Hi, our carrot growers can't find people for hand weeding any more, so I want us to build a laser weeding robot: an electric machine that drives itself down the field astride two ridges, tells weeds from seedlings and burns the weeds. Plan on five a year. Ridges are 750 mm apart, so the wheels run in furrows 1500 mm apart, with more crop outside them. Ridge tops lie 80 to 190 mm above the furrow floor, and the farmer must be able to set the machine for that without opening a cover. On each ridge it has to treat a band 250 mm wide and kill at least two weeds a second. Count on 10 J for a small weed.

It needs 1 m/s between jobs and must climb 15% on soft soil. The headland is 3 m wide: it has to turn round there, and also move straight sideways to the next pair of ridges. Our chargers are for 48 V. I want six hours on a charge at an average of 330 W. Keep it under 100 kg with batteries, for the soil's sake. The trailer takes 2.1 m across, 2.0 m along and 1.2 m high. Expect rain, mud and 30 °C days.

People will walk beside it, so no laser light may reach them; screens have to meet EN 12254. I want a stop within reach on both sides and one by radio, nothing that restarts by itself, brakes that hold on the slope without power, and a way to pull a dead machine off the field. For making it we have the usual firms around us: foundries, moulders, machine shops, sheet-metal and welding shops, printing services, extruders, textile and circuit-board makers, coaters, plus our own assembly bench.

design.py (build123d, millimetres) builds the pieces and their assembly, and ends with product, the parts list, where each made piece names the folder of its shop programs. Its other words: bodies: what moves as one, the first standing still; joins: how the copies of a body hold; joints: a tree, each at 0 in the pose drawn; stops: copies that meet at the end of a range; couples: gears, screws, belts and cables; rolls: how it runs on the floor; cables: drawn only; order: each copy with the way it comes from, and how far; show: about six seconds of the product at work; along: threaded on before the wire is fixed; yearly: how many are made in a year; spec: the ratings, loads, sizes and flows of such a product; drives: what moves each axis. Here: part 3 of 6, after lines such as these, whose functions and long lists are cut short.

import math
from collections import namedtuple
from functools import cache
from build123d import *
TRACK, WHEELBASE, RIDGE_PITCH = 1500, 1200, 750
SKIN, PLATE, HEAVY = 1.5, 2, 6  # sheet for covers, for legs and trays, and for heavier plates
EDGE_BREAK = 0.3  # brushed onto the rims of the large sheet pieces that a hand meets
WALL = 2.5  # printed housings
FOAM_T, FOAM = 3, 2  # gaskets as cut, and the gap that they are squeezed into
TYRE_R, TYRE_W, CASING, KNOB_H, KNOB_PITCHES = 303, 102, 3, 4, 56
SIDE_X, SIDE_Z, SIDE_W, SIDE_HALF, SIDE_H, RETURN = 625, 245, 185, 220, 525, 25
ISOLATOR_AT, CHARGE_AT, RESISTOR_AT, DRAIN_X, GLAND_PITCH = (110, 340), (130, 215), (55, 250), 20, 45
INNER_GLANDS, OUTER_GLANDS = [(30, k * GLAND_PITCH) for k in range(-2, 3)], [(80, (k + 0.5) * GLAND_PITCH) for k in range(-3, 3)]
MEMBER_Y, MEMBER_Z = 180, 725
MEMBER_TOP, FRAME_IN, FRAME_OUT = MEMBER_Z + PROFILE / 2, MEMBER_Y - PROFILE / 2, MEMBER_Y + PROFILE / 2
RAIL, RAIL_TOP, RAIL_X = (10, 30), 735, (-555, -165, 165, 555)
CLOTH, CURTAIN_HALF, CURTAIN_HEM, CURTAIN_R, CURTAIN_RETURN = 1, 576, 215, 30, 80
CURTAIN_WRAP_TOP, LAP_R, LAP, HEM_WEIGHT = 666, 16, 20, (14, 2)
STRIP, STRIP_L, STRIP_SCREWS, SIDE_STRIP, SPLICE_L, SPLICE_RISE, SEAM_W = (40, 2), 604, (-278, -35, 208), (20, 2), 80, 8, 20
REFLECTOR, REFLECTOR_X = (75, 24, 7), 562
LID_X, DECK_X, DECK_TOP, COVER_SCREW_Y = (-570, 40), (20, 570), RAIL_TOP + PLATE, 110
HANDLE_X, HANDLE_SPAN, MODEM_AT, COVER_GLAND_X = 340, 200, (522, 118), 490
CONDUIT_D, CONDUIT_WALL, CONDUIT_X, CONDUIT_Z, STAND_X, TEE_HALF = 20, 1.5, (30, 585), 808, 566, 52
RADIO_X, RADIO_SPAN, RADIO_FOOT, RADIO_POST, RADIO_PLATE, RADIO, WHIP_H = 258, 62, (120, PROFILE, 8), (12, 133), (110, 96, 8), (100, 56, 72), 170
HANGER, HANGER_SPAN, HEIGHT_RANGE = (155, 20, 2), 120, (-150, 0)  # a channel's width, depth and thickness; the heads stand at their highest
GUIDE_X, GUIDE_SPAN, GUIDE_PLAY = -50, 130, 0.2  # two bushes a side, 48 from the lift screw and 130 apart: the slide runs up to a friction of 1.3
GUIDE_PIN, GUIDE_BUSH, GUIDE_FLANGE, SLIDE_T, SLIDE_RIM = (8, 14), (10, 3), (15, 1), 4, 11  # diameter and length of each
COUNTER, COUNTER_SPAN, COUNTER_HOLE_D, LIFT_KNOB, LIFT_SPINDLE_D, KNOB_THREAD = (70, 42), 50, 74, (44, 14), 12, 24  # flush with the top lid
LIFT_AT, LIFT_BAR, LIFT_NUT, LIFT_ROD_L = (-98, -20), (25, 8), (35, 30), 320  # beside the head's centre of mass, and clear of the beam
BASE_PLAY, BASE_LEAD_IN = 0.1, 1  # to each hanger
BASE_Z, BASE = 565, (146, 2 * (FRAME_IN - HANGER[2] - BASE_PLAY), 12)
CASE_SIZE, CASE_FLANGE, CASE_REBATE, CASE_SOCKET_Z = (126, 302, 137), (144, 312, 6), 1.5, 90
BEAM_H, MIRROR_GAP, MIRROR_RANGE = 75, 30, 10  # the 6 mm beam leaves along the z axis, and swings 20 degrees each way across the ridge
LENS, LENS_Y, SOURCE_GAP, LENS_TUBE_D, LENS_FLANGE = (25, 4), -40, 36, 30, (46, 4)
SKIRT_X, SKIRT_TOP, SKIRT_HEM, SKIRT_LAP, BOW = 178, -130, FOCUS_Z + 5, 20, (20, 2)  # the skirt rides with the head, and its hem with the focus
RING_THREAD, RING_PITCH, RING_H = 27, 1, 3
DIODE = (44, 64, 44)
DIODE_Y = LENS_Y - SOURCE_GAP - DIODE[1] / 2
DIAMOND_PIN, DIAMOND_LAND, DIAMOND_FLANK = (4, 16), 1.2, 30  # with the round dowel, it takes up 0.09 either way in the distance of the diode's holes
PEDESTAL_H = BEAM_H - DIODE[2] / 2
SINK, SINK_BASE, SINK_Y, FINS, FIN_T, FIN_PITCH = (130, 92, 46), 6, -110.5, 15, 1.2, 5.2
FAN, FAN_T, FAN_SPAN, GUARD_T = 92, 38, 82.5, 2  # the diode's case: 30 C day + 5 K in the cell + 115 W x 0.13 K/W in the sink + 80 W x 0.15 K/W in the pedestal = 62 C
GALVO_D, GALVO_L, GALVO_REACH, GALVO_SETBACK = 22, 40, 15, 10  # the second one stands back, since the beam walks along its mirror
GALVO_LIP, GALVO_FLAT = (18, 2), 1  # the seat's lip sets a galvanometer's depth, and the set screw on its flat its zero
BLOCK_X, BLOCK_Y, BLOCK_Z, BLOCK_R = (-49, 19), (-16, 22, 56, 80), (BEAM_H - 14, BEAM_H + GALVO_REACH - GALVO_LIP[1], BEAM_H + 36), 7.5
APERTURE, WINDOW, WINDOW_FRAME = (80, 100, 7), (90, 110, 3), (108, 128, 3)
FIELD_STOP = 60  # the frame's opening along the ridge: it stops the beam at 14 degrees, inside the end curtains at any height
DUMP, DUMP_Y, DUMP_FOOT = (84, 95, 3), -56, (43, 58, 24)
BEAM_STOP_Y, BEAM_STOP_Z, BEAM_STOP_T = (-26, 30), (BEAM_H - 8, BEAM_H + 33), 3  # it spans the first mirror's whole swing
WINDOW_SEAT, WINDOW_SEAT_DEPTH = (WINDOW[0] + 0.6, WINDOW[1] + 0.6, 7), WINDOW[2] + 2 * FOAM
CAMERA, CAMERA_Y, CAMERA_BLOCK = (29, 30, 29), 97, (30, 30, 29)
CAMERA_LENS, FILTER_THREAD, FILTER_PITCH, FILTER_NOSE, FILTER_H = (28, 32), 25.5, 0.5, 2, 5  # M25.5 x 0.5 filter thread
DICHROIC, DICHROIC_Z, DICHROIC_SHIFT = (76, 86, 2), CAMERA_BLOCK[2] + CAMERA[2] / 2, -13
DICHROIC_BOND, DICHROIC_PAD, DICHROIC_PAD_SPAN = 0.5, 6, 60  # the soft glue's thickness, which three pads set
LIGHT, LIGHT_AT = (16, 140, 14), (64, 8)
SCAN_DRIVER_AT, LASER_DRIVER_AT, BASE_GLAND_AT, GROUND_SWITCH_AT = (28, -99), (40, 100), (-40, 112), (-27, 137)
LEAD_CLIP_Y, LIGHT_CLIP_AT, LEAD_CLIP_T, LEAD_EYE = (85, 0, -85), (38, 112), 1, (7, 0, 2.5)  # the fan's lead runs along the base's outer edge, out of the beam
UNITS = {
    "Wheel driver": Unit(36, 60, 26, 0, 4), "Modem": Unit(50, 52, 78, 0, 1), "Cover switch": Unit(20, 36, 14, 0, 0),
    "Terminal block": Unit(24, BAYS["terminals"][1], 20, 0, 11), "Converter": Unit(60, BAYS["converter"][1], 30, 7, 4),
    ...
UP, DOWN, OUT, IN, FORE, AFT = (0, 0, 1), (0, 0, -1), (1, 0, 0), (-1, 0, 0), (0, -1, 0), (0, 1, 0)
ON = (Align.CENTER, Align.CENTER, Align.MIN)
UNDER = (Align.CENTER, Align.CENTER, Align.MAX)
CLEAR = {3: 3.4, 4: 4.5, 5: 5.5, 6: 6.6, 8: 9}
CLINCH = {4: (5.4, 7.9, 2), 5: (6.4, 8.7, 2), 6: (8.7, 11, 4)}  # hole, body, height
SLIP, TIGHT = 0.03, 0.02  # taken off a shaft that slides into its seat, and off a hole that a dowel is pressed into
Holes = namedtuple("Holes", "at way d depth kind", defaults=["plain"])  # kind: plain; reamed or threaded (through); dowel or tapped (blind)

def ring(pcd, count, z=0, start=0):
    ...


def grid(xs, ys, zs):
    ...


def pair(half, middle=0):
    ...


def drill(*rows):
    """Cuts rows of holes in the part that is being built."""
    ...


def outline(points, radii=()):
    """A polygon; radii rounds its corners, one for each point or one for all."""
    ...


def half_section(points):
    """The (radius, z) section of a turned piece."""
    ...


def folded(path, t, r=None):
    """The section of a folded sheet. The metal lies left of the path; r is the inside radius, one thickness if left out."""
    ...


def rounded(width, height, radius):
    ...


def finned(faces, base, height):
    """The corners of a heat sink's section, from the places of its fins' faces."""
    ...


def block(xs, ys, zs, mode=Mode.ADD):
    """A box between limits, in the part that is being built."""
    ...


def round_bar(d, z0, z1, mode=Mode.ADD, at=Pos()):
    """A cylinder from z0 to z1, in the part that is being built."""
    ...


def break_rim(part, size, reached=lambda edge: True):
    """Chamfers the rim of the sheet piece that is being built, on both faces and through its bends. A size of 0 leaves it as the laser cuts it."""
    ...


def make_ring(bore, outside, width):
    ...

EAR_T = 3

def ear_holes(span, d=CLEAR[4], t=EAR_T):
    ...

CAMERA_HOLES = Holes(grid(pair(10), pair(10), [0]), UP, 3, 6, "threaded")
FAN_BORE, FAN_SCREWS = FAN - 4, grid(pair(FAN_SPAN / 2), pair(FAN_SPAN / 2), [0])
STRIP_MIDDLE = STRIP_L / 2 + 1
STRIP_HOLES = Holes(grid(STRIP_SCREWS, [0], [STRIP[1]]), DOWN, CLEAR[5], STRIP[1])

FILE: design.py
@cache
def make_end_strip(edge=EDGE_BREAK):
    with BuildPart() as part:
        extrude(rounded(STRIP_L, STRIP[0], 2), amount=STRIP[1])
        break_rim(part, edge)
        drill(STRIP_HOLES)
    return part.part


@cache
def make_end_curtain():
    """It hangs on the near cross member; below that, its ends wrap round the side curtains."""
    y, flat = -FRAME_OUT - CLOTH, CURTAIN_HALF - CURTAIN_R - CLOTH - 4
    with BuildPart() as part:
        extrude(Pos(0, 0, CURTAIN_HEM) * folded([(-CURTAIN_HALF, y + CURTAIN_RETURN), (-CURTAIN_HALF, y), (CURTAIN_HALF, y), (CURTAIN_HALF, y + CURTAIN_RETURN)], CLOTH,
                                                CURTAIN_R), amount=CURTAIN_WRAP_TOP - CURTAIN_HEM)
        block(pair(flat), (y, y + CLOTH), (CURTAIN_WRAP_TOP, MEMBER_TOP - 3))
        block(pair(CURTAIN_HALF), (y, y + CLOTH), (CURTAIN_WRAP_TOP + 2, MEMBER_TOP - 3))
        drill(Holes([(s * (STRIP_MIDDLE + x), y, MEMBER_Z) for s in (-1, 1) for x in STRIP_SCREWS], AFT, CLEAR[5], CLOTH))
    return part.part


@cache
def make_seam_tape():
    """It covers the seam down the middle of an end curtain; the two widths of cloth are drawn as one"""
    with BuildPart() as part:
        block(pair(SEAM_W / 2), (-FRAME_OUT - 2 * CLOTH, -FRAME_OUT - CLOTH), (CURTAIN_HEM, MEMBER_Z - STRIP[0] / 2 - 1))
    return part.part


SPLICE_HOLES = Holes(grid(pair(STRIP_MIDDLE + STRIP_SCREWS[0]), [0], [STRIP[1]]), DOWN, CLEAR[5], STRIP[1])


@cache
def make_splice_plate():
    """It lies over the joint of the two end strips, under their inner screws, and stands above them."""
    with BuildPart() as part:
        extrude(Pos(0, SPLICE_RISE / 2) * rounded(SPLICE_L, STRIP[0] + SPLICE_RISE, 3), amount=STRIP[1])
        drill(SPLICE_HOLES)
    return part.part


@cache
def make_hem_weight(length):
    with BuildPart() as part:
        extrude(Plane.XZ * rounded(length, HEM_WEIGHT[0], 3), amount=-HEM_WEIGHT[1])
    return part.part


@cache
def make_reflector():
    with BuildPart() as part:
        extrude(rounded(*REFLECTOR[:2], 6), amount=REFLECTOR[2])
        fillet(part.edges().group_by(Axis.Z)[-1], 2)
    return part.part


LID_BAR_H, LID_BAR_HALF, COVER_TAG = MEMBER_TOP - RAIL_TOP, FRAME_IN - 0.5, (13, 24, 3)
LID_BAR_HOLES = Holes(grid([0], pair(COVER_SCREW_Y), [0]), UP, CLEAR[5], LID_BAR_H)
TOP_LID_HOLES = Holes(grid(RAIL_X[:2], pair(COVER_SCREW_Y), [MEMBER_TOP + SKIN]), DOWN, CLEAR[5], SKIN)
DECK_HOLES = Holes(grid(RAIL_X[2:], pair(COVER_SCREW_Y), [DECK_TOP]), DOWN, CLEAR[5], PLATE)
COVER_GLANDS = {"Cover gland": 16, "Cover twin gland": 20, "Switch gland": 12}  # for the head's supply, its two data cables, and the cover switch
LID_GLANDS = [Holes([(-COVER_GLAND_X, -y, MEMBER_TOP + SKIN)], DOWN, d + 0.3, SKIN) for (_, y), d in zip(INNER_GLANDS, COVER_GLANDS.values())]
DECK_GLANDS = [Holes([(COVER_GLAND_X, y, DECK_TOP)], DOWN, d + 0.3, PLATE) for (_, y), d in zip(INNER_GLANDS, COVER_GLANDS.values())]
COUNTER_AT = (RIDGE_PITCH / 2 + LIFT_AT[0], LIFT_AT[1])
LID_COUNTER_HOLE = Holes([(-COUNTER_AT[0], -COUNTER_AT[1], MEMBER_TOP)], UP, COUNTER_HOLE_D, SKIN)
DECK_COUNTER_HOLE = Holes([(*COUNTER_AT, RAIL_TOP)], UP, COUNTER_HOLE_D, PLATE)
HANDLE_HOLES = Holes(grid([HANDLE_X], pair(HANDLE_SPAN / 2), [RAIL_TOP]), UP, CLEAR[5], PLATE)
MODEM_SPAN = UNITS["Modem"].span
MODEM_NUTS = Holes(grid([MODEM_AT[0]], pair(MODEM_SPAN / 2, MODEM_AT[1]), [DECK_TOP]), DOWN, CLINCH[4][0], PLATE)


@cache
def make_top_lid(edge=EDGE_BREAK):
    """Lies on the cross members and on two bars that shut the light in; its right edge is folded down onto the deck, and its near edge is notched for the splice plate."""
    top, right, near, notch = MEMBER_TOP + SKIN, LID_X[1] - 6, -FRAME_OUT - 6, -SPLICE_L / 2 - 2
    with BuildPart() as part:
        extrude(Plane.XZ * folded([(LID_X[1], DECK_TOP + 0.3), (LID_X[1], top), (right, top)], SKIN), amount=FRAME_IN - 1, both=True)
        extrude(Pos(0, 0, MEMBER_TOP) * outline([(LID_X[0], near), (notch, near), (notch, -FRAME_OUT), (right, -FRAME_OUT), (right, FRAME_IN + 1.5), (LID_X[0], FRAME_IN + 1.5)],
                                                [5, 2, 2, 5, 0, 5]), amount=SKIN)
        break_rim(part, edge)
        drill(TOP_LID_HOLES, *LID_GLANDS, LID_COUNTER_HOLE)
    return part.part


@cache
def make_lid_bar():
    with BuildPart() as part:
        block(pair(RAIL[0] / 2), pair(LID_BAR_HALF), (0, LID_BAR_H))
        drill(LID_BAR_HOLES)
    return part.part


@cache
def make_deck():
    with BuildPart() as part:
        extrude(Pos(sum(DECK_X) / 2, 0, RAIL_TOP) * rounded(DECK_X[1] - DECK_X[0], 2 * FRAME_IN - 1, 4), amount=PLATE)
        drill(DECK_HOLES, *DECK_GLANDS, DECK_COUNTER_HOLE, HANDLE_HOLES, MODEM_NUTS)
    return part.part


@cache
def make_cover_tag():
    with BuildPart() as part:
        extrude(rounded(*COVER_TAG[:2], 2), amount=COVER_TAG[2])
    return part.part


HANDLE_THREADS = Holes(grid([0], pair(HANDLE_SPAN / 2), [0]), UP, 5, 10, "threaded")


@cache
def make_handle():
    half = HANDLE_SPAN / 2
    with BuildPart() as part:
        with BuildLine(Plane.YZ) as bow:
            FilletPolyline((-half, 0), (-half, 24), (half, 24), (half, 0), radius=12)
        with BuildSketch(Pos(0, -half)):
            Circle(5)
        sweep(path=bow.line)
        drill(HANDLE_THREADS)
    return part.part


CONDUIT_RISE = CONDUIT_Z - MEMBER_TOP

CONDUIT_AXIS = Pos(0, 0, CONDUIT_RISE) * Rot(0, 90, 0)
STAND_FOOT, TEE_FEET = Holes([(-20, 0, 6)], DOWN, CLEAR[5], 6), Holes(grid(pair(TEE_HALF + 8), [0], [6]), DOWN, CLEAR[5], 6)
STAND_CLAMP = Holes([(0, -7, CONDUIT_RISE + 18)], AFT, CLEAR[4], 14)


@cache
def make_conduit():
    return make_ring(CONDUIT_D - 2 * CONDUIT_WALL, CONDUIT_D, CONDUIT_X[1] - CONDUIT_X[0])


@cache
def make_conduit_bush():
    """Stretched over the conduit's end, which is z = 0."""
    with BuildPart() as part:
        r = 0.97 * CONDUIT_D / 2
        revolve(Plane.XZ * outline([(r, -8), (r + 2, -8), (r + 2, 2), (r - 1.4, 2), (r - 1.4, 0), (r, 0)], [0, 0, 1, 1, 0, 0]), Axis.Z)
    return part.part


@cache
def make_conduit_stand():
    """A slit collar on a post."""
    with BuildPart() as part:
        extrude(Pos(-11, 0) * rounded(36, 30, 4), amount=STAND_FOOT.depth)
        block(pair(7), pair(7), (0, CONDUIT_RISE + 24))
        round_bar(CONDUIT_D + 9, -7, 7, at=CONDUIT_AXIS)
        round_bar(CONDUIT_D, -7, 7, Mode.SUBTRACT, CONDUIT_AXIS)
        block(pair(7), pair(0.75), (CONDUIT_RISE, CONDUIT_RISE + 24), Mode.SUBTRACT)
        drill(STAND_FOOT, STAND_CLAMP)
    return part.part


@cache
def make_conduit_tee():
    """Joins the two conduits, and lets the radio's lead out toward -y."""
    with BuildPart() as part:
        extrude(rounded(2 * TEE_HALF + 32, 36, 5), amount=TEE_FEET.depth)
        extrude(rounded(50, 24, 4), amount=CONDUIT_RISE)
        round_bar(CONDUIT_D + 10, -TEE_HALF, TEE_HALF, at=CONDUIT_AXIS)
        round_bar(CONDUIT_D - 2 * CONDUIT_WALL, -TEE_HALF, TEE_HALF, Mode.SUBTRACT, CONDUIT_AXIS)
        for s in (-1, 1):
            round_bar(CONDUIT_D + 0.4, *sorted((s * CONDUIT_X[0], s * TEE_HALF)), Mode.SUBTRACT, CONDUIT_AXIS)
        drill(TEE_FEET, Holes([(0, -20, CONDUIT_RISE)], AFT, 12, 20))
    return part.part


POST_THREAD, POST_STUD = 8, RADIO_FOOT[2] + 12
RADIO_POST_OUTSIDE = [(POST_THREAD / 2 - 0.9, -POST_STUD), (POST_THREAD / 2, 0.9 - POST_STUD), (POST_THREAD / 2, 0), (RADIO_POST[0] / 2, 0),
                      (RADIO_POST[0] / 2, RADIO_POST[1] - 0.3), (RADIO_POST[0] / 2 - 0.3, RADIO_POST[1])]
RADIO_POST_RELIEF = (6.3, -2.5, 0)
RADIO_POST_HOLE = Holes([(0, 0, RADIO_POST[1])], DOWN, 6, 14, "tapped")


@cache
def make_radio_post():
    with BuildPart() as part:
        revolve(half_section([(0, -POST_STUD), *RADIO_POST_OUTSIDE, (0, RADIO_POST[1])]), Axis.Z)
        d, z0, z1 = RADIO_POST_RELIEF
        revolve(half_section([(d / 2, z0), (d / 2 + 2, z0), (d / 2 + 2, z1), (d / 2, z1)]), Axis.Z, mode=Mode.SUBTRACT)
        drill(RADIO_POST_HOLE)
    return part.part


RADIO_FOOT_HOLES = Holes(grid(pair(RADIO_SPAN / 2), [0], [RADIO_FOOT[2]]), DOWN, CLEAR[POST_THREAD], RADIO_FOOT[2])


@cache
def make_radio_foot():
    """The posts' studs clamp it to the near cross member."""
    with BuildPart() as part:
        extrude(rounded(*RADIO_FOOT[:2], 4), amount=RADIO_FOOT[2])
        drill(RADIO_FOOT_HOLES)
    return part.part


RADIO_Y = 40
RADIO_PLATE_HOLES = Holes(grid(pair(RADIO_SPAN / 2), [0], [RADIO_PLATE[2]]), DOWN, CLEAR[6], RADIO_PLATE[2])
RADIO_SCREWS = Holes(grid(pair(30), [RADIO_Y], [0]), UP, CLEAR[5], RADIO_PLATE[2])
RADIO_THREADS = Holes(grid(pair(30), [0], [0]), UP, 5, 10, "threaded")
WHIP_HOLE = Holes([(RADIO_SPAN / 2 - 2, -16, RADIO_PLATE[2])], DOWN, 6, RADIO_PLATE[2], "threaded")


@cache
def make_radio_plate():
    with BuildPart() as part:
        extrude(Pos(0, RADIO_PLATE[1] / 2 - 26) * rounded(*RADIO_PLATE[:2], 8), amount=RADIO_PLATE[2])
        drill(RADIO_PLATE_HOLES, RADIO_SCREWS, WHIP_HOLE)
    return part.part


@cache
def make_radio():
    width, depth, height = RADIO
    with BuildPart() as part:
        extrude(rounded(width, depth, 12), amount=height / 2)
        drill(RADIO_THREADS)
    return part.part


@cache
def make_warning_lamp():
    """It stands on the radio, and flashes while the lasers are armed."""
    width, depth, height = RADIO
    with BuildPart() as part:
        loft([rounded(width - 4, depth - 4, 10), Pos(0, 0, height / 2) * rounded(width / 2, depth - 16, 10)])
    return part.part


@cache
def make_whip():
    with BuildPart() as part:
        revolve(half_section([(0, -RADIO_PLATE[2]), (3, -RADIO_PLATE[2]), (3, 0), (6.5, 0), (6.5, 25), (5, 30), (3.5, WHIP_H - 2), (2, WHIP_H), (0, WHIP_H)]), Axis.Z)
    return part.part


GUIDE_Z = (-BASE[2] / 2, GUIDE_SPAN - BASE[2] / 2)  # of the two bushes, in the head
GUIDE_LOW, GUIDE_HIGH = (BASE_Z + z + v for z, v in zip(GUIDE_Z, HEIGHT_RANGE))
HANGER_FOOT, HANGER_TOP = GUIDE_LOW - 18, RAIL_TOP - 0.5
HANGER_HOLES = Holes(grid(pair(HANGER_SPAN / 2), [-FRAME_IN + HANGER[2]], [MEMBER_Z]), FORE, CLEAR[6], HANGER[2])


@cache
def make_hanger():
    """A channel on the near cross member's inner face. The guide bushes run in the slot that is nearer the lift screw, and stop at its ends; a spacer passes the other freely."""
    (width, depth, t), slot = HANGER, GUIDE_BUSH[0] + GUIDE_PLAY
    with BuildPart() as part:
        extrude(Pos(0, -FRAME_IN, HANGER_FOOT) * folded([(-width / 2, depth), (-width / 2, 0), (width / 2, 0), (width / 2, depth)], t), amount=HANGER_TOP - HANGER_FOOT)
        with BuildSketch(Plane.XZ.offset(FRAME_IN)):
            with Locations(*[(x, (GUIDE_LOW + GUIDE_HIGH) / 2) for x in pair(GUIDE_X)]):
                SlotCenterToCenter(GUIDE_HIGH - GUIDE_LOW, slot, rotation=90)
        extrude(amount=-t, mode=Mode.SUBTRACT)
        drill(HANGER_HOLES)
    return part.part


SLIDE_Y = FRAME_IN + BASE_PLAY + GUIDE_FLANGE[1]  # the slide plates' inner faces
SLIDE_SPACER_L, BOW_Y, BOW_Z, BOW_SCREW_X = SLIDE_Y - BASE[1] / 2, SLIDE_Y + SLIDE_T, SKIRT_TOP - BOW[0] / 2, 15
SLIDE_SCREW_HOLES = Holes(grid(pair(GUIDE_X), GUIDE_Z[:1], [SLIDE_T]), DOWN, CLEAR[5], SLIDE_T)
SLIDE_PIN_HOLE = Holes([(GUIDE_X, GUIDE_Z[1], SLIDE_T)], DOWN, GUIDE_PIN[0] - TIGHT, SLIDE_T, "reamed")
SLIDE_BOW_HOLES = Holes(grid(pair(BOW_SCREW_X), [BOW_Z], [SLIDE_T]), DOWN, 4, SLIDE_T, "threaded")


@cache
def make_slide_plate():
    """It lies outside a hanger, screwed to the base's end; its y is the head's z. The arm carries the upper bush's pin, and the tongue the skirt."""
    half, tongue, foot = SLIDE_RIM - GUIDE_X, BOW_SCREW_X + 10, SKIRT_TOP - BOW[0]
    (under, over), top = pair(SLIDE_RIM, GUIDE_Z[0]), GUIDE_Z[1] + SLIDE_RIM
    with BuildPart() as part:
        extrude(outline([(-half, under), (-tongue, under), (-tongue, foot), (tongue, foot), (tongue, under), (half, under), (half, over), (-SLIDE_RIM, over),
                         (GUIDE_X + SLIDE_RIM, top), (-half, top)], [5, 10, 3, 3, 10, 5, 5, 10, 5, 5]), amount=SLIDE_T)
        drill(SLIDE_SCREW_HOLES, SLIDE_PIN_HOLE, SLIDE_BOW_HOLES)
    return part.part


SLIDE_SPACER_BORE = 5.3


@cache
def make_slide_spacer():
    """It stands between base and slide plate, in the hanger's slot; the inner one is the lower bush's axle."""
    return make_ring(SLIDE_SPACER_BORE, GUIDE_PIN[0], SLIDE_SPACER_L)


@cache
def make_guide_bush():
    """Flanged plain bush; the back of its flange is z = 0."""
    with BuildPart() as part:
        for d, length in (GUIDE_FLANGE, GUIDE_BUSH):
            round_bar(d, 0, length)
        round_bar(GUIDE_PIN[0] + 0.05, 0, GUIDE_BUSH[1], Mode.SUBTRACT)
    return part.part


BOW_HOLES = Holes(grid(pair(BOW_SCREW_X), [-BOW_Y - BOW[1]], [BOW_Z]), AFT, CLEAR[4], BOW[1])


def skirt_path(grow, end):
    """Round the near half of a head, as far as y = end. One leg stands a cloth further out, so that the two halves lap."""
    left, right, y = -SKIRT_X - grow, SKIRT_X + CLOTH + grow, -BOW_Y - BOW[1] - grow
    return [(left, end), (left, y), (right, y), (right, end)]


@cache
def make_skirt_bow():
    with BuildPart() as part:
        extrude(Pos(0, 0, SKIRT_TOP) * folded(skirt_path(0, -SKIRT_LAP / 2 - 2), BOW[1]), amount=-BOW[0])
        drill(BOW_HOLES)
    return part.part


@cache
def make_head_skirt():
    """Half of the skirt that shuts the spot in at any height. Its top is turned over the bow and glued; the turn is not drawn"""
    with BuildPart() as part:
        extrude(Pos(0, 0, SKIRT_HEM) * folded(skirt_path(CLOTH, SKIRT_LAP / 2), CLOTH, 2 * BOW[1]), amount=SKIRT_TOP - SKIRT_HEM)
        drill(BOW_HOLES._replace(way=FORE, d=9, depth=CLOTH))
    return part.part


LIFT_BAR_HALF = FRAME_OUT - 5
LIFT_BAR_HOLES = [Holes(grid([0], pair(MEMBER_Y), [-LIFT_BAR[1]]), UP, CLEAR[6], LIFT_BAR[1]), Holes([(0, LIFT_AT[1], 0)], DOWN, LIFT_SPINDLE_D + 0.5, LIFT_BAR[1]),
                  Holes(grid([0], pair(COUNTER_SPAN / 2, LIFT_AT[1]), [-LIFT_BAR[1]]), UP, CLEAR[4], LIFT_BAR[1])]


@cache
def make_lift_bar():
    """It lies under both cross members, its top at z = 0; the head hangs from it on the lift screw."""
    with BuildPart() as part:
        block(pair(LIFT_BAR[0] / 2), pair(LIFT_BAR_HALF), (-LIFT_BAR[1], 0))
        drill(*LIFT_BAR_HOLES)
    return part.part


LIFT_NUT_X = (-BASE[0] / 2 - LIFT_NUT[0], -BASE[0] / 2)
LIFT_NUT_HOLES = [Holes([(*LIFT_AT, 0)], DOWN, 8, BASE[2], "threaded"), Holes(grid([LIFT_NUT_X[0]], pair(9, LIFT_AT[1]), [-BASE[2] / 2]), OUT, CLEAR[5], LIFT_NUT[0])]


@cache
def make_lift_nut():
    """It is screwed to the base's inner edge, and drawn in the head's coordinates."""
    with BuildPart() as part:
        block(LIFT_NUT_X, pair(LIFT_NUT[1] / 2, LIFT_AT[1]), (-BASE[2], 0))
        drill(*LIFT_NUT_HOLES)
    return part.part


COUNTER_THREADS = Holes(grid([0], pair(COUNTER_SPAN / 2), [0]), UP, 4, 10, "threaded")
SPINDLE_END, KNOB_SEAT, VENT_LEAD_Y = -LIFT_BAR[1] - 0.2, COUNTER[1] - LIFT_KNOB[1], 60


@cache
def make_lift_counter():
    """The case of the height control, which fills its hole in the cover. The window shows the focus's height in millimetres; the clamp's lever is drawn shut"""
    (d, height), rim = COUNTER, (COUNTER[0] + LIFT_KNOB[0]) / 4
    with BuildPart() as part:
        round_bar(d, 0, height)
        chamfer(part.edges().group_by(Axis.Z)[-1], 0.8)
        round_bar(LIFT_KNOB[0] + 1, KNOB_SEAT, height, Mode.SUBTRACT)
        round_bar(LIFT_SPINDLE_D + 0.1, 0, KNOB_SEAT, Mode.SUBTRACT)
        extrude(Pos(rim, 0, height) * rounded(7, 18, 1), amount=-1, mode=Mode.SUBTRACT)  # window
        extrude(Pos(-rim, 0, height) * rounded(7, 18, 2), amount=-4, mode=Mode.SUBTRACT)
        extrude(Pos(-rim, -2, height) * rounded(4, 12, 1.5), amount=-4)  # lever
        drill(COUNTER_THREADS)
    return part.part


@cache
def make_lift_knob():
    """The turning part of the height control, its handle folded away. The lift screw is run into its spindle, and a nut is jammed against the spindle's end."""
    d, height = LIFT_KNOB[0], COUNTER[1]
    with BuildPart() as part:
        round_bar(d, KNOB_SEAT, height)
        round_bar(LIFT_SPINDLE_D, SPINDLE_END, KNOB_SEAT)
        extrude(Pos(0, 0, height) * rounded(d - 5, 12, 4), amount=-9, mode=Mode.SUBTRACT)
        extrude(Pos(2, 0, height) * rounded(d - 11, 9, 4), amount=-9)  # handle
        round_bar(8, SPINDLE_END, SPINDLE_END + KNOB_THREAD + 2, Mode.SUBTRACT)
    return part.part


# ======== Laser head

DIODE_AT = Pos(-MIRROR_GAP, DIODE_Y)
CASE_SCREWS = grid(pair(CASE_FLANGE[0] / 2 - 4), (-120, -65, 65, 120), [0])
BLOCK_FOOT_Y = sum(BLOCK_Y[2:]) / 2
BLOCK_SCREWS, BLOCK_DOWELS = grid(pair(24, sum(BLOCK_X) / 2), [BLOCK_FOOT_Y + 3], [0]), grid(pair(10, sum(BLOCK_X) / 2), [BLOCK_FOOT_Y], [0])
PEDESTAL_SCREWS, DIODE_DOWELS = grid(pair(13), pair(16), [0]), grid([0], pair(26), [0])
SINK_SCREWS = grid(pair(SINK[0] / 2 - 7), pair(SINK[1] / 2 - 5), [0])
DUMP_SCREWS = grid(pair(51), [DUMP_Y + DUMP_FOOT[2] - 7], [0])
SCAN_DRIVER_SPAN, LASER_DRIVER_SPAN, LIGHT_SPAN = UNITS["Scanner driver"].span, UNITS["Laser driver"].span, 128
FRAME_SCREWS = grid(pair(WINDOW_FRAME[0] / 2 - 4.5), pair(30), [0]) + grid(pair(20), pair(WINDOW_FRAME[1] / 2 - 4.5), [0])
HOLDER_SCREWS = grid(pair(52), [-10], [0])
BASE_CASE_HOLES = Holes(CASE_SCREWS, DOWN, 4, 8, "tapped")
BASE_DRIVER_HOLES = Holes([(x, y + s * span / 2, 0) for (x, y), span in ((SCAN_DRIVER_AT, SCAN_DRIVER_SPAN), (LASER_DRIVER_AT, LASER_DRIVER_SPAN)) for s in (-1, 1)],
                          DOWN, 4, 8, "tapped")
BASE_HOLDER_HOLES = Holes(HOLDER_SCREWS + DUMP_SCREWS, DOWN, 3, 6, "tapped")
BASE_DOWEL_HOLES = Holes(BLOCK_DOWELS + [(x - MIRROR_GAP, y + DIODE_Y, 0) for x, y, _ in DIODE_DOWELS], DOWN, 4 - TIGHT, BASE[2], "reamed")
BASE_BLOCK_HOLES = Holes([(x, y, -BASE[2]) for x, y, _ in BLOCK_SCREWS], UP, CLEAR[5], BASE[2])
BASE_PEDESTAL_HOLES = Holes([(x - MIRROR_GAP, y + DIODE_Y, -BASE[2]) for x, y, _ in PEDESTAL_SCREWS], UP, CLEAR[4], BASE[2])
BASE_PEDESTAL_SINKS = BASE_PEDESTAL_HOLES._replace(d=8, depth=4.5)
BASE_SINK_HOLES = Holes([(x, y + SINK_Y, -BASE[2]) for x, y, _ in SINK_SCREWS], UP, 4, 7.5, "tapped")
BASE_CAMERA_HOLES = Holes([(x, y + CAMERA_Y, -BASE[2]) for x, y, _ in CAMERA_HOLES.at], UP, CLEAR[3], BASE[2])
BASE_FRAME_HOLES = Holes([(x, y, -BASE[2]) for x, y, _ in FRAME_SCREWS], UP, 3, 7, "tapped")
BASE_LIGHT_HOLES = Holes(grid(pair(LIGHT_AT[0]), pair(LIGHT_SPAN / 2, LIGHT_AT[1]), [-BASE[2]]), UP, 4, 7, "tapped")
BASE_GLAND = Holes([(*BASE_GLAND_AT, -BASE[2])], UP, 16, BASE[2], "threaded")
BASE_SWITCH_HOLE = Holes([(*GROUND_SWITCH_AT, -BASE[2])], UP, 12.3, BASE[2])
BASE_SLIDE_HOLES = [Holes(grid(pair(GUIDE_X), [s * BASE[1] / 2], GUIDE_Z[:1]), (0, -s, 0), 5, 14.5, "tapped") for s in (-1, 1)]
BASE_CLIP_HOLES = [Holes(grid([BASE[0] / 2], LEAD_CLIP_Y, [-BASE[2] / 2]), IN, 3, 6, "tapped"), Holes([(*LIGHT_CLIP_AT, -BASE[2])], UP, 3, 6, "tapped")]
BASE_NUT_HOLES = Holes([(-BASE[0] / 2, y, z) for _, y, z in LIFT_NUT_HOLES[1].at], OUT, 5, 11.5, "tapped")
BASE_HOLES = [BASE_CASE_HOLES, BASE_DRIVER_HOLES, BASE_HOLDER_HOLES, BASE_DOWEL_HOLES, BASE_BLOCK_HOLES, BASE_PEDESTAL_HOLES, BASE_CAMERA_HOLES, BASE_FRAME_HOLES,
              BASE_LIGHT_HOLES, BASE_PEDESTAL_SINKS, BASE_SINK_HOLES, BASE_GLAND, BASE_SWITCH_HOLE, BASE_NUT_HOLES, *BASE_SLIDE_HOLES, *BASE_CLIP_HOLES]


@cache
def make_optical_base():
    with BuildPart() as part:
        block(pair(BASE[0] / 2), pair(BASE[1] / 2), (-BASE[2], 0))
        chamfer(part.edges().group_by(Axis.Z)[-1], BASE_LEAD_IN)
        extrude(rounded(*APERTURE), amount=-BASE[2], mode=Mode.SUBTRACT)
        extrude(Pos(0, 0, -BASE[2]) * rounded(*WINDOW_SEAT), amount=WINDOW_SEAT_DEPTH, mode=Mode.SUBTRACT)
        drill(*BASE_HOLES)
    return part.part


WINDOW_FRAME_HOLES = Holes(FRAME_SCREWS, UP, CLEAR[3], WINDOW_FRAME[2])


@cache
def make_window_frame():
    with BuildPart() as part:
        extrude(rounded(*WINDOW_FRAME[:2], 10), amount=WINDOW_FRAME[2])
        extrude(rounded(APERTURE[0] + 2, FIELD_STOP, APERTURE[2]), amount=WINDOW_FRAME[2], mode=Mode.SUBTRACT)
        drill(WINDOW_FRAME_HOLES)
    return part.part


@cache
def make_window_gasket():
    with BuildPart() as part:
        extrude(rounded(*WINDOW[:2], WINDOW_SEAT[2]), amount=FOAM_T)
        extrude(rounded(*APERTURE), amount=FOAM_T, mode=Mode.SUBTRACT)
    return part.part


@cache
def make_window():
    with BuildPart() as part:
        extrude(rounded(*WINDOW[:2], WINDOW_SEAT[2]), amount=WINDOW[2])
    return part.part


BLOCK_SIDE = [(BLOCK_Y[2], 0), (BLOCK_Y[3], 0), (BLOCK_Y[3], BLOCK_Z[1]), (BLOCK_Y[2], BLOCK_Z[2]), (BLOCK_Y[0], BLOCK_Z[2]), (BLOCK_Y[0], BLOCK_Z[1]),
              (BLOCK_Y[1], BLOCK_Z[1]), (BLOCK_Y[1], BLOCK_Z[0]), (BLOCK_Y[2], BLOCK_Z[0])]
BLOCK_RADII = [0, 0, 0, 0, 0, 0, BLOCK_R, 0, BLOCK_R]
GALVO_BORES = [Holes([(-MIRROR_GAP, 0, BLOCK_Z[2])], DOWN, GALVO_D, BLOCK_Z[2] - BEAM_H - GALVO_REACH, "reamed"),
               Holes([(0, BLOCK_Y[3], BEAM_H)], FORE, GALVO_D, BLOCK_Y[3] - GALVO_SETBACK - GALVO_REACH, "reamed")]
GALVO_PORTS = [bore._replace(d=GALVO_LIP[0], depth=bore.depth + beyond) for bore, beyond in zip(GALVO_BORES, (GALVO_LIP[1], GALVO_LIP[1] + BLOCK_R + 1))]
GALVO_SET_HOLES = [Holes([(BLOCK_X[0], 0, sum(BLOCK_Z[1:]) / 2)], OUT, 4, 10, "threaded"), Holes([(BLOCK_X[1], 46, BEAM_H)], IN, 4, 10, "threaded")]
BLOCK_FOOT_HOLES = [Holes(BLOCK_SCREWS, UP, 5, 12, "tapped"), Holes(BLOCK_DOWELS, UP, 4 + TIGHT, 9, "dowel")]
BLOCK_STOP_HOLES = Holes(grid([BLOCK_X[1]], pair(12, 6), [BEAM_H + 24]), IN, 4, 8.5, "tapped")
CAMERA_PORT = Holes([(0, BLOCK_Y[3], DICHROIC_Z)], FORE, 30, BLOCK_Y[3] - BLOCK_Y[2] + BLOCK_R)


@cache
def make_scanner_block():
    """It carries both galvanometers over the window; the camera looks through its foot."""
    with BuildPart() as part:
        extrude(Plane.YZ.offset(BLOCK_X[0]) * outline(BLOCK_SIDE, BLOCK_RADII), amount=BLOCK_X[1] - BLOCK_X[0])
        drill(*GALVO_BORES, *GALVO_PORTS, CAMERA_PORT, *GALVO_SET_HOLES, *BLOCK_FOOT_HOLES, BLOCK_STOP_HOLES)
    return part.part


BEAM_STOP_HOLES = Holes(BLOCK_STOP_HOLES.at, OUT, CLEAR[4], BEAM_STOP_T)


@cache
def make_beam_stop():
    """It stands behind the second mirror. Should that break, it takes the whole beam and leads its heat into the block, away from the nylon case."""
    (y0, y1), (z0, z1) = BEAM_STOP_Y, BEAM_STOP_Z
    with BuildPart() as part:
        extrude(Plane.YZ.offset(BLOCK_X[1]) * outline([(y0, z0), (y1, z0), (y1, z1), (y0, z1)], 2), amount=BEAM_STOP_T)
        drill(BEAM_STOP_HOLES)
    return part.part


@cache
def make_galvo():
    """The origin is the mirror's middle; coil and position sensor lie along +z."""
    with BuildPart() as part:
        round_bar(GALVO_D - SLIP, GALVO_REACH, GALVO_REACH + GALVO_L)
        round_bar(6.1, GALVO_REACH, GALVO_REACH + GALVO_L - 6, Mode.SUBTRACT)
        with Locations(Rot(0, 0, 45)):
            block((-GALVO_D / 2, GALVO_FLAT - GALVO_D / 2), pair(GALVO_D / 2), (GALVO_REACH + 4, GALVO_REACH + 26), Mode.SUBTRACT)
    return part.part


@cache
def make_galvo_rotor():
    """Magnet and shaft, slotted for the mirror."""
    with BuildPart() as part:
        round_bar(6, GALVO_REACH - 7, GALVO_REACH + GALVO_L - 6.1)
        block((-1.5, 0), pair(3), (0, 11), Mode.SUBTRACT)
    return part.part


@cache
def make_scanner_mirror(tip):
    """It faces +x, and reaches from the shaft's slot to z = -tip."""
    with BuildPart() as part:
        extrude(Plane.YZ * outline([(-4, -tip), (4, -tip), (7, 3 - tip), (7, 6), (2, 11), (-2, 11), (-7, 6), (-7, 3 - tip)]), amount=-1.5)
    return part.part


DIODE_HOLES = Holes(grid(pair(18), pair(26), [DIODE[2]]), DOWN, CLEAR[3], DIODE[2])
TUBE_SCREWS = ring(38, 4, 0, 45)
DIODE_FACE_HOLES = Holes([(x, DIODE[1] / 2, DIODE[2] / 2 + z) for x, z, _ in TUBE_SCREWS], FORE, 3, 7, "threaded")
PEDESTAL_TOP_HOLES = [Holes([(x, y, PEDESTAL_H) for x, y, _ in DIODE_HOLES.at], DOWN, 3, 8, "tapped"),
                      Holes([(x, y, PEDESTAL_H) for x, y, _ in DIODE_DOWELS], DOWN, 4 - TIGHT, 8, "dowel")]
PEDESTAL_FOOT_HOLES = [Holes(PEDESTAL_SCREWS, UP, 4, 10, "tapped"), Holes(DIODE_DOWELS, UP, 4 + TIGHT, 9, "dowel")]


@cache
def make_pedestal():
    """It leads the diode's heat to the base, with paste on both faces; pins in each line the beam up with the first mirror."""
    with BuildPart() as part:
        extrude(rounded(*DIODE[:2], 2), amount=PEDESTAL_H)
        drill(*PEDESTAL_TOP_HOLES, *PEDESTAL_FOOT_HOLES)
    return part.part


@cache
def make_diamond_pin():
    """Its round half is pressed in. The other bears on two lands, set across the line to the round dowel, so that it only keeps the diode from turning."""
    d, length = DIAMOND_PIN
    r = (d - SLIP) / 2
    flank = r * math.sin(math.radians(DIAMOND_FLANK) + math.asin(DIAMOND_LAND / 2 / r))
    with BuildPart() as part:
        round_bar(d, 0, length / 2)
        round_bar(2 * r, length / 2, length)
        rims = part.edges().filter_by(GeomType.CIRCLE).group_by(Axis.Z)
        chamfer(rims[0] + rims[-1], 0.4)
        with Locations(*(Rot(0, 0, side + turn) for side in (-90, 90) for turn in pair(DIAMOND_FLANK))):
            block((flank, d), pair(d / 2), (length / 2, length), Mode.SUBTRACT)
    return part.part


@cache
def make_diode():
    """It fires along +y."""
    with BuildPart() as part:
        Box(*DIODE, align=ON)
        block(pair(8), (-16, -8), (DIODE[2], DIODE[2] + 6))  # socket
        drill(DIODE_HOLES, DIODE_FACE_HOLES, PEDESTAL_FOOT_HOLES[1], Holes([(0, DIODE[1] / 2, DIODE[2] / 2)], FORE, 14, 4))
    return part.part


LENS_SEAT = SOURCE_GAP - LENS[1] / 2
TUBE_L = LENS_SEAT + LENS[1] + RING_H + 3
TUBE_OUTSIDE = [(LENS_FLANGE[0] / 2, 0), (LENS_FLANGE[0] / 2, LENS_FLANGE[1]), (LENS_TUBE_D / 2, LENS_FLANGE[1]), (LENS_TUBE_D / 2, TUBE_L - 0.3),
                (LENS_TUBE_D / 2 - 0.3, TUBE_L)]
TUBE_INSIDE = [(11, 0), (11, LENS_SEAT), (LENS[0] / 2 + 0.1, LENS_SEAT), (LENS[0] / 2 + 0.1, LENS_SEAT + 2), (RING_THREAD / 2, LENS_SEAT + 2), (RING_THREAD / 2, TUBE_L)]
TUBE_HOLES = [Holes(TUBE_SCREWS, UP, CLEAR[3], LENS_FLANGE[1])]


@cache
def make_lens_tube():
    with BuildPart() as part:
        revolve(half_section(TUBE_OUTSIDE + TUBE_INSIDE[::-1]), Axis.Z)
        drill(*TUBE_HOLES)
    return part.part


@cache
def make_lens():
    with BuildPart() as part:
        round_bar(LENS[0], 0, LENS[1])
    return part.part


@cache
def make_lens_ring():
    with BuildPart() as part:
        round_bar(RING_THREAD, 0, RING_H)
        round_bar(22, 0, RING_H, Mode.SUBTRACT)
        block(pair(RING_THREAD / 2), pair(0.6), (RING_H - 1, RING_H), Mode.SUBTRACT)
    return part.part


HOLDER_T, DICHROIC_SEAT = 3, Pos(0, 0, DICHROIC_Z) * Rot(45, 0, 0) * Pos(0, DICHROIC_SHIFT)
HOLDER_HOLES = Holes([(x, y, HOLDER_T) for x, y, _ in HOLDER_SCREWS], DOWN, CLEAR[3], HOLDER_T)


@cache
def make_mirror_holder():
    """A U round the window's opening, with two cheeks at 45 degrees; a rim on each stops the plate at its side and its foot.
    The plate rests on three pads, with soft glue between them, so that the nylon grows with heat and leaves the glass flat."""
    edge, back, front, bar = DICHROIC[0] / 2, -30, 19, APERTURE[1] / 2
    cheek = [(1.5 - DICHROIC_Z, 0), (front, 0), (front, DICHROIC_Z + front), (1.5 - DICHROIC_Z, 1.5)]
    with BuildPart() as part:
        block(pair(HOLDER_SCREWS[1][0] + 5), (back, bar + 5), (0, HOLDER_T))
        block(pair(edge + 2), (back, bar), (0, HOLDER_T), Mode.SUBTRACT)
        for x in pair(edge - 0.5):
            extrude(Plane.YZ.offset(x) * outline(cheek), amount=3.5, both=True)
            with Locations(DICHROIC_SEAT):
                block(pair(3.5, x), (-DICHROIC[1] / 2 - 3, DICHROIC[1] / 2 - 5), (-0.5, DICHROIC[2]))
        with Locations(DICHROIC_SEAT):
            block(pair(edge + 0.2), pair(DICHROIC[1] / 2 + 0.2), (-DICHROIC_BOND, DICHROIC[2]), Mode.SUBTRACT)
            for x, ys in zip(pair(edge - 0.5), (pair(DICHROIC_PAD_SPAN / 2), [0])):
                for y in ys:
                    block(pair(3.5, x), pair(DICHROIC_PAD / 2, y), (-DICHROIC_BOND, 0))
        drill(HOLDER_HOLES)
    return part.part


DUMP_HOLES = Holes([(x, y, DUMP[2]) for x, y, _ in DUMP_SCREWS], DOWN, CLEAR[3], DUMP[2])


@cache
def make_beam_dump():
    """It takes the few watts that the dichroic plate reflects, over the whole sweep, and leads them into the base. The lens tube fills its notch."""
    (width, height, t), (inner, outer, reach) = DUMP, DUMP_FOOT
    notch_x, notch_z = LENS_TUBE_D / 2 + 1 - MIRROR_GAP, BEAM_H - LENS_TUBE_D / 2 - 1
    upright = [(-outer, 3 * t), (outer, 3 * t), (outer, 25), (width / 2, 45), (width / 2, height), (notch_x, height), (notch_x, notch_z), (-width / 2, notch_z),
               (-width / 2, 45), (-outer, 25)]
    with BuildPart() as part:
        extrude(Plane.XZ.offset(-DUMP_Y) * outline(upright), amount=-t)
        block(pair(inner - t), (DUMP_Y, DUMP_Y + t), (1, 3 * t))
        for x in (-outer, inner):
            extrude(Plane.YZ.offset(x) * folded([(DUMP_Y, 3 * t), (DUMP_Y, 0), (DUMP_Y + reach, 0)], t), amount=outer - inner)
        drill(DUMP_HOLES)
    return part.part


@cache
def make_dichroic():
    with BuildPart() as part:
        Box(*DICHROIC, align=ON)
    return part.part


@cache
def make_camera_filter():
    """It screws into the weed camera's lens, and keeps out the glare of the beam dump and the window's reflection. Ring and glass are drawn as one"""
    with BuildPart() as part:
        round_bar(FILTER_THREAD, -FILTER_NOSE, 0)
        round_bar(CAMERA_LENS[0], 0, FILTER_H)
        for z0, z1 in ((-FILTER_NOSE, 0), (FILTER_H - 2, FILTER_H)):
            round_bar(FILTER_THREAD - 3, z0, z1, Mode.SUBTRACT)
    return part.part


CAMERA_BLOCK_HOLES = [Holes(CAMERA_HOLES.at, UP, CLEAR[3], CAMERA_BLOCK[2])]


@cache
def make_camera_block():
    with BuildPart() as part:
        Box(*CAMERA_BLOCK, align=ON)
        drill(*CAMERA_BLOCK_HOLES)
    return part.part


FIN_FACES = [FIN_T - SINK[1] / 2, *(y for k in range(FINS) for y in pair(FIN_T / 2, (k - (FINS - 1) / 2) * FIN_PITCH)), SINK[1] / 2 - FIN_T]  # the two outer gaps are wider, for the screws
SINK_OUTLINE = finned([-SINK[1] / 2, *FIN_FACES, SINK[1] / 2], SINK_BASE, SINK[2])
SINK_HOLES = [Holes(FAN_SCREWS, UP, 4, SINK_BASE, "threaded"), Holes(SINK_SCREWS, UP, CLEAR[4], SINK_BASE)]
FAN_HOLES = Holes(FAN_SCREWS, UP, CLEAR[4], FAN_T)


@cache
def make_heat_sink():
    """The fan blows into its middle, and the air leaves at both ends."""
    with BuildPart() as part:
        extrude(Plane.YZ * outline(SINK_OUTLINE), amount=SINK[0] / 2, both=True)
        drill(*SINK_HOLES)
    return part.part


@cache
def make_fan(depth):
    with BuildPart() as part:
        extrude(rounded(FAN, FAN, 4), amount=depth)
        round_bar(FAN_BORE, 0, depth, Mode.SUBTRACT)
        round_bar(38, 1, depth)
        with Locations((0, 0, depth - 2)), PolarLocations(0, 4):
            Box(FAN - 2, 2, 2, align=ON, rotation=(0, 0, 20))
        with Locations((0, 0, depth / 2 - 1)), PolarLocations(29.5, 7):
            Box(25, 0.8 * depth, 1, rotation=(40, 0, 0))
        drill(FAN_HOLES._replace(depth=depth))
    return part.part


@cache
def make_fan_guard():
    """Rings of wire on a cross, with an eye for each of the fan's screws; the wire is drawn square"""
    with BuildPart() as part:
        with BuildSketch():
            for d in range(FAN_BORE, 20, -16):
                Circle(d / 2)
                Circle(d / 2 - 1.6, mode=Mode.SUBTRACT)
            for angle in (45, -45):
                Rectangle(FAN_SPAN * math.sqrt(2), 1.6, rotation=angle)
            with Locations(*FAN_SCREWS):
                Circle(4.5)
        extrude(amount=GUARD_T)
        drill(FAN_HOLES._replace(depth=GUARD_T))
    return part.part


@cache
def make_lead_clip():
    """P-clip on an M3 screw; the lead runs along y."""
    eye = Pos(LEAD_EYE) * Rot(90, 0, 0)
    with BuildPart() as part:
        block((-3.5, LEAD_EYE[0]), pair(3.5), (0, LEAD_CLIP_T))
        round_bar(2 * LEAD_EYE[2], -3.5, 3.5, at=eye)
        round_bar(2 * (LEAD_EYE[2] - LEAD_CLIP_T), -3.5, 3.5, Mode.SUBTRACT, eye)
        round_bar(CLEAR[3], 0, LEAD_CLIP_T, Mode.SUBTRACT)
    return part.part


GROUND_SWITCH_L, SENSOR_PITCH = 42, 1


@cache
def make_ground_switch():
    """M12 barrel that looks along +z, at the soil inside the skirt; the back of its collar is z = 0."""
    with BuildPart() as part:
        with BuildSketch():
            RegularPolygon(8.5, 6, major_radius=False)
        extrude(amount=4)
        round_bar(12, -GROUND_SWITCH_L, 10)
        round_bar(9, 9, 10, Mode.SUBTRACT)
    return part.part


@cache
def make_sensor_nut():
    with BuildPart() as part:
        with BuildSketch():
            RegularPolygon(8.5, 6, major_radius=False)
            Circle(6, mode=Mode.SUBTRACT)
        extrude(amount=4)
    return part.part


@cache
def make_light_bar():
    with BuildPart() as part:
        extrude(rounded(*LIGHT[:2], 3), amount=EAR_T)
        extrude(rounded(LIGHT[0], LIGHT_SPAN - 12, 2), amount=LIGHT[2])
        with Locations((0, 0, LIGHT[2])), GridLocations(0, 18, 1, 6):
            Cylinder(5, 2, align=UNDER, mode=Mode.SUBTRACT)
        drill(ear_holes(LIGHT_SPAN))
    return part.part


CASE_HOLES = Holes([(x, y, CASE_FLANGE[2]) for x, y, _ in CASE_SCREWS], DOWN, CLEAR[4], CASE_FLANGE[2])
HEAD_SOCKETS = {"Power socket": 7, "Data socket": 5, "Signal socket": 5}  # with the diameter of its cable; each has its own coding, so that no plug fits another's socket
CASE_SOCKETS = Holes(grid([CASE_SIZE[0] / 2], (0, GLAND_PITCH, 2 * GLAND_PITCH), [CASE_SOCKET_Z]), IN, 12.3, WALL)


@cache
def make_head_case():
    """The flange lands on the base; the gasket lies in a rebate inside the screws."""
    width, length, height = CASE_SIZE
    with BuildPart() as part:
        extrude(rounded(width, length, 8), amount=height)
        fillet(part.edges().group_by(Axis.Z)[-1], 5)
        extrude(rounded(*CASE_FLANGE[:2], 8), amount=CASE_FLANGE[2])
        extrude(rounded(width - 2 * WALL, length - 2 * WALL, 8 - WALL), amount=height - WALL, mode=Mode.SUBTRACT)
        extrude(rounded(width + 2 * CASE_REBATE, length + 2 * CASE_REBATE, 8 + CASE_REBATE), amount=FOAM, mode=Mode.SUBTRACT)
        for y in (-80, -30, 30, 80):
            block(pair(width / 2 - 1), pair(1, y), (height - 10, height - 2))
        drill(CASE_HOLES, CASE_SOCKETS)
    return part.part

@cache
def make_case_gasket():
    grow = CASE_REBATE - 0.2
    with BuildPart() as part:
        extrude(rounded(CASE_SIZE[0] + 2 * grow, CASE_SIZE[1] + 2 * grow, 8 + grow), amount=FOAM_T)
        extrude(rounded(CASE_SIZE[0] - 2 * WALL, CASE_SIZE[1] - 2 * WALL, 8 - WALL), amount=FOAM_T, mode=Mode.SUBTRACT)
    return part.part


@cache
def make_head_socket(name):
    """M12 panel socket to IEC 61076-2, with its plug on; the panel's face is z = 0. The coded insert is not drawn"""
    with BuildPart() as part:
        with BuildSketch():
            RegularPolygon(8, 6, major_radius=False)
        extrude(amount=4)
        for d, z0, z1 in ((12, -9, 7), (15, 7, 19), (HEAD_SOCKETS[name] + 7, 19, 40)):
            round_bar(d, z0, z1)
        round_bar(HEAD_SOCKETS[name] + 0.5, -9, 40, Mode.SUBTRACT)
    return part.part


# ======== Where each copy stands, station by station

AXLE = Pos(0, 0, TYRE_R) * Rot(0, 90, 0)
ALONG = Rot(-90, 0, 0)  # turns z to +y
CORNERS = {"near right": (1, -1), "far right": (1, 1), "near left": (-1, -1), "far left": (-1, 1)}
SIDES, HEADS = {"right side": 1, "left side": -1}, {"right head": 1, "left head": -1}


def turned(sign):
    return Rot(0, 0, 90 - 90 * sign)


def on(frame, places):
    return [frame * place for place in places]


def corner_frame(corner):
    sx, sy = CORNERS[corner]
    return Pos(sx * TRACK / 2, sy * WHEELBASE / 2) * turned(sx)


def inward(corner):
    """The sign of the corner's own y that points to the machine's middle."""
    return -math.prod(CORNERS[corner])


def side_frame(side):
    return Pos(SIDES[side] * SIDE_X, 0, SIDE_Z) * turned(SIDES[side])


def head_frame(head):
    return Pos(HEADS[head] * RIDGE_PITCH / 2, 0, BASE_Z) * turned(HEADS[head])
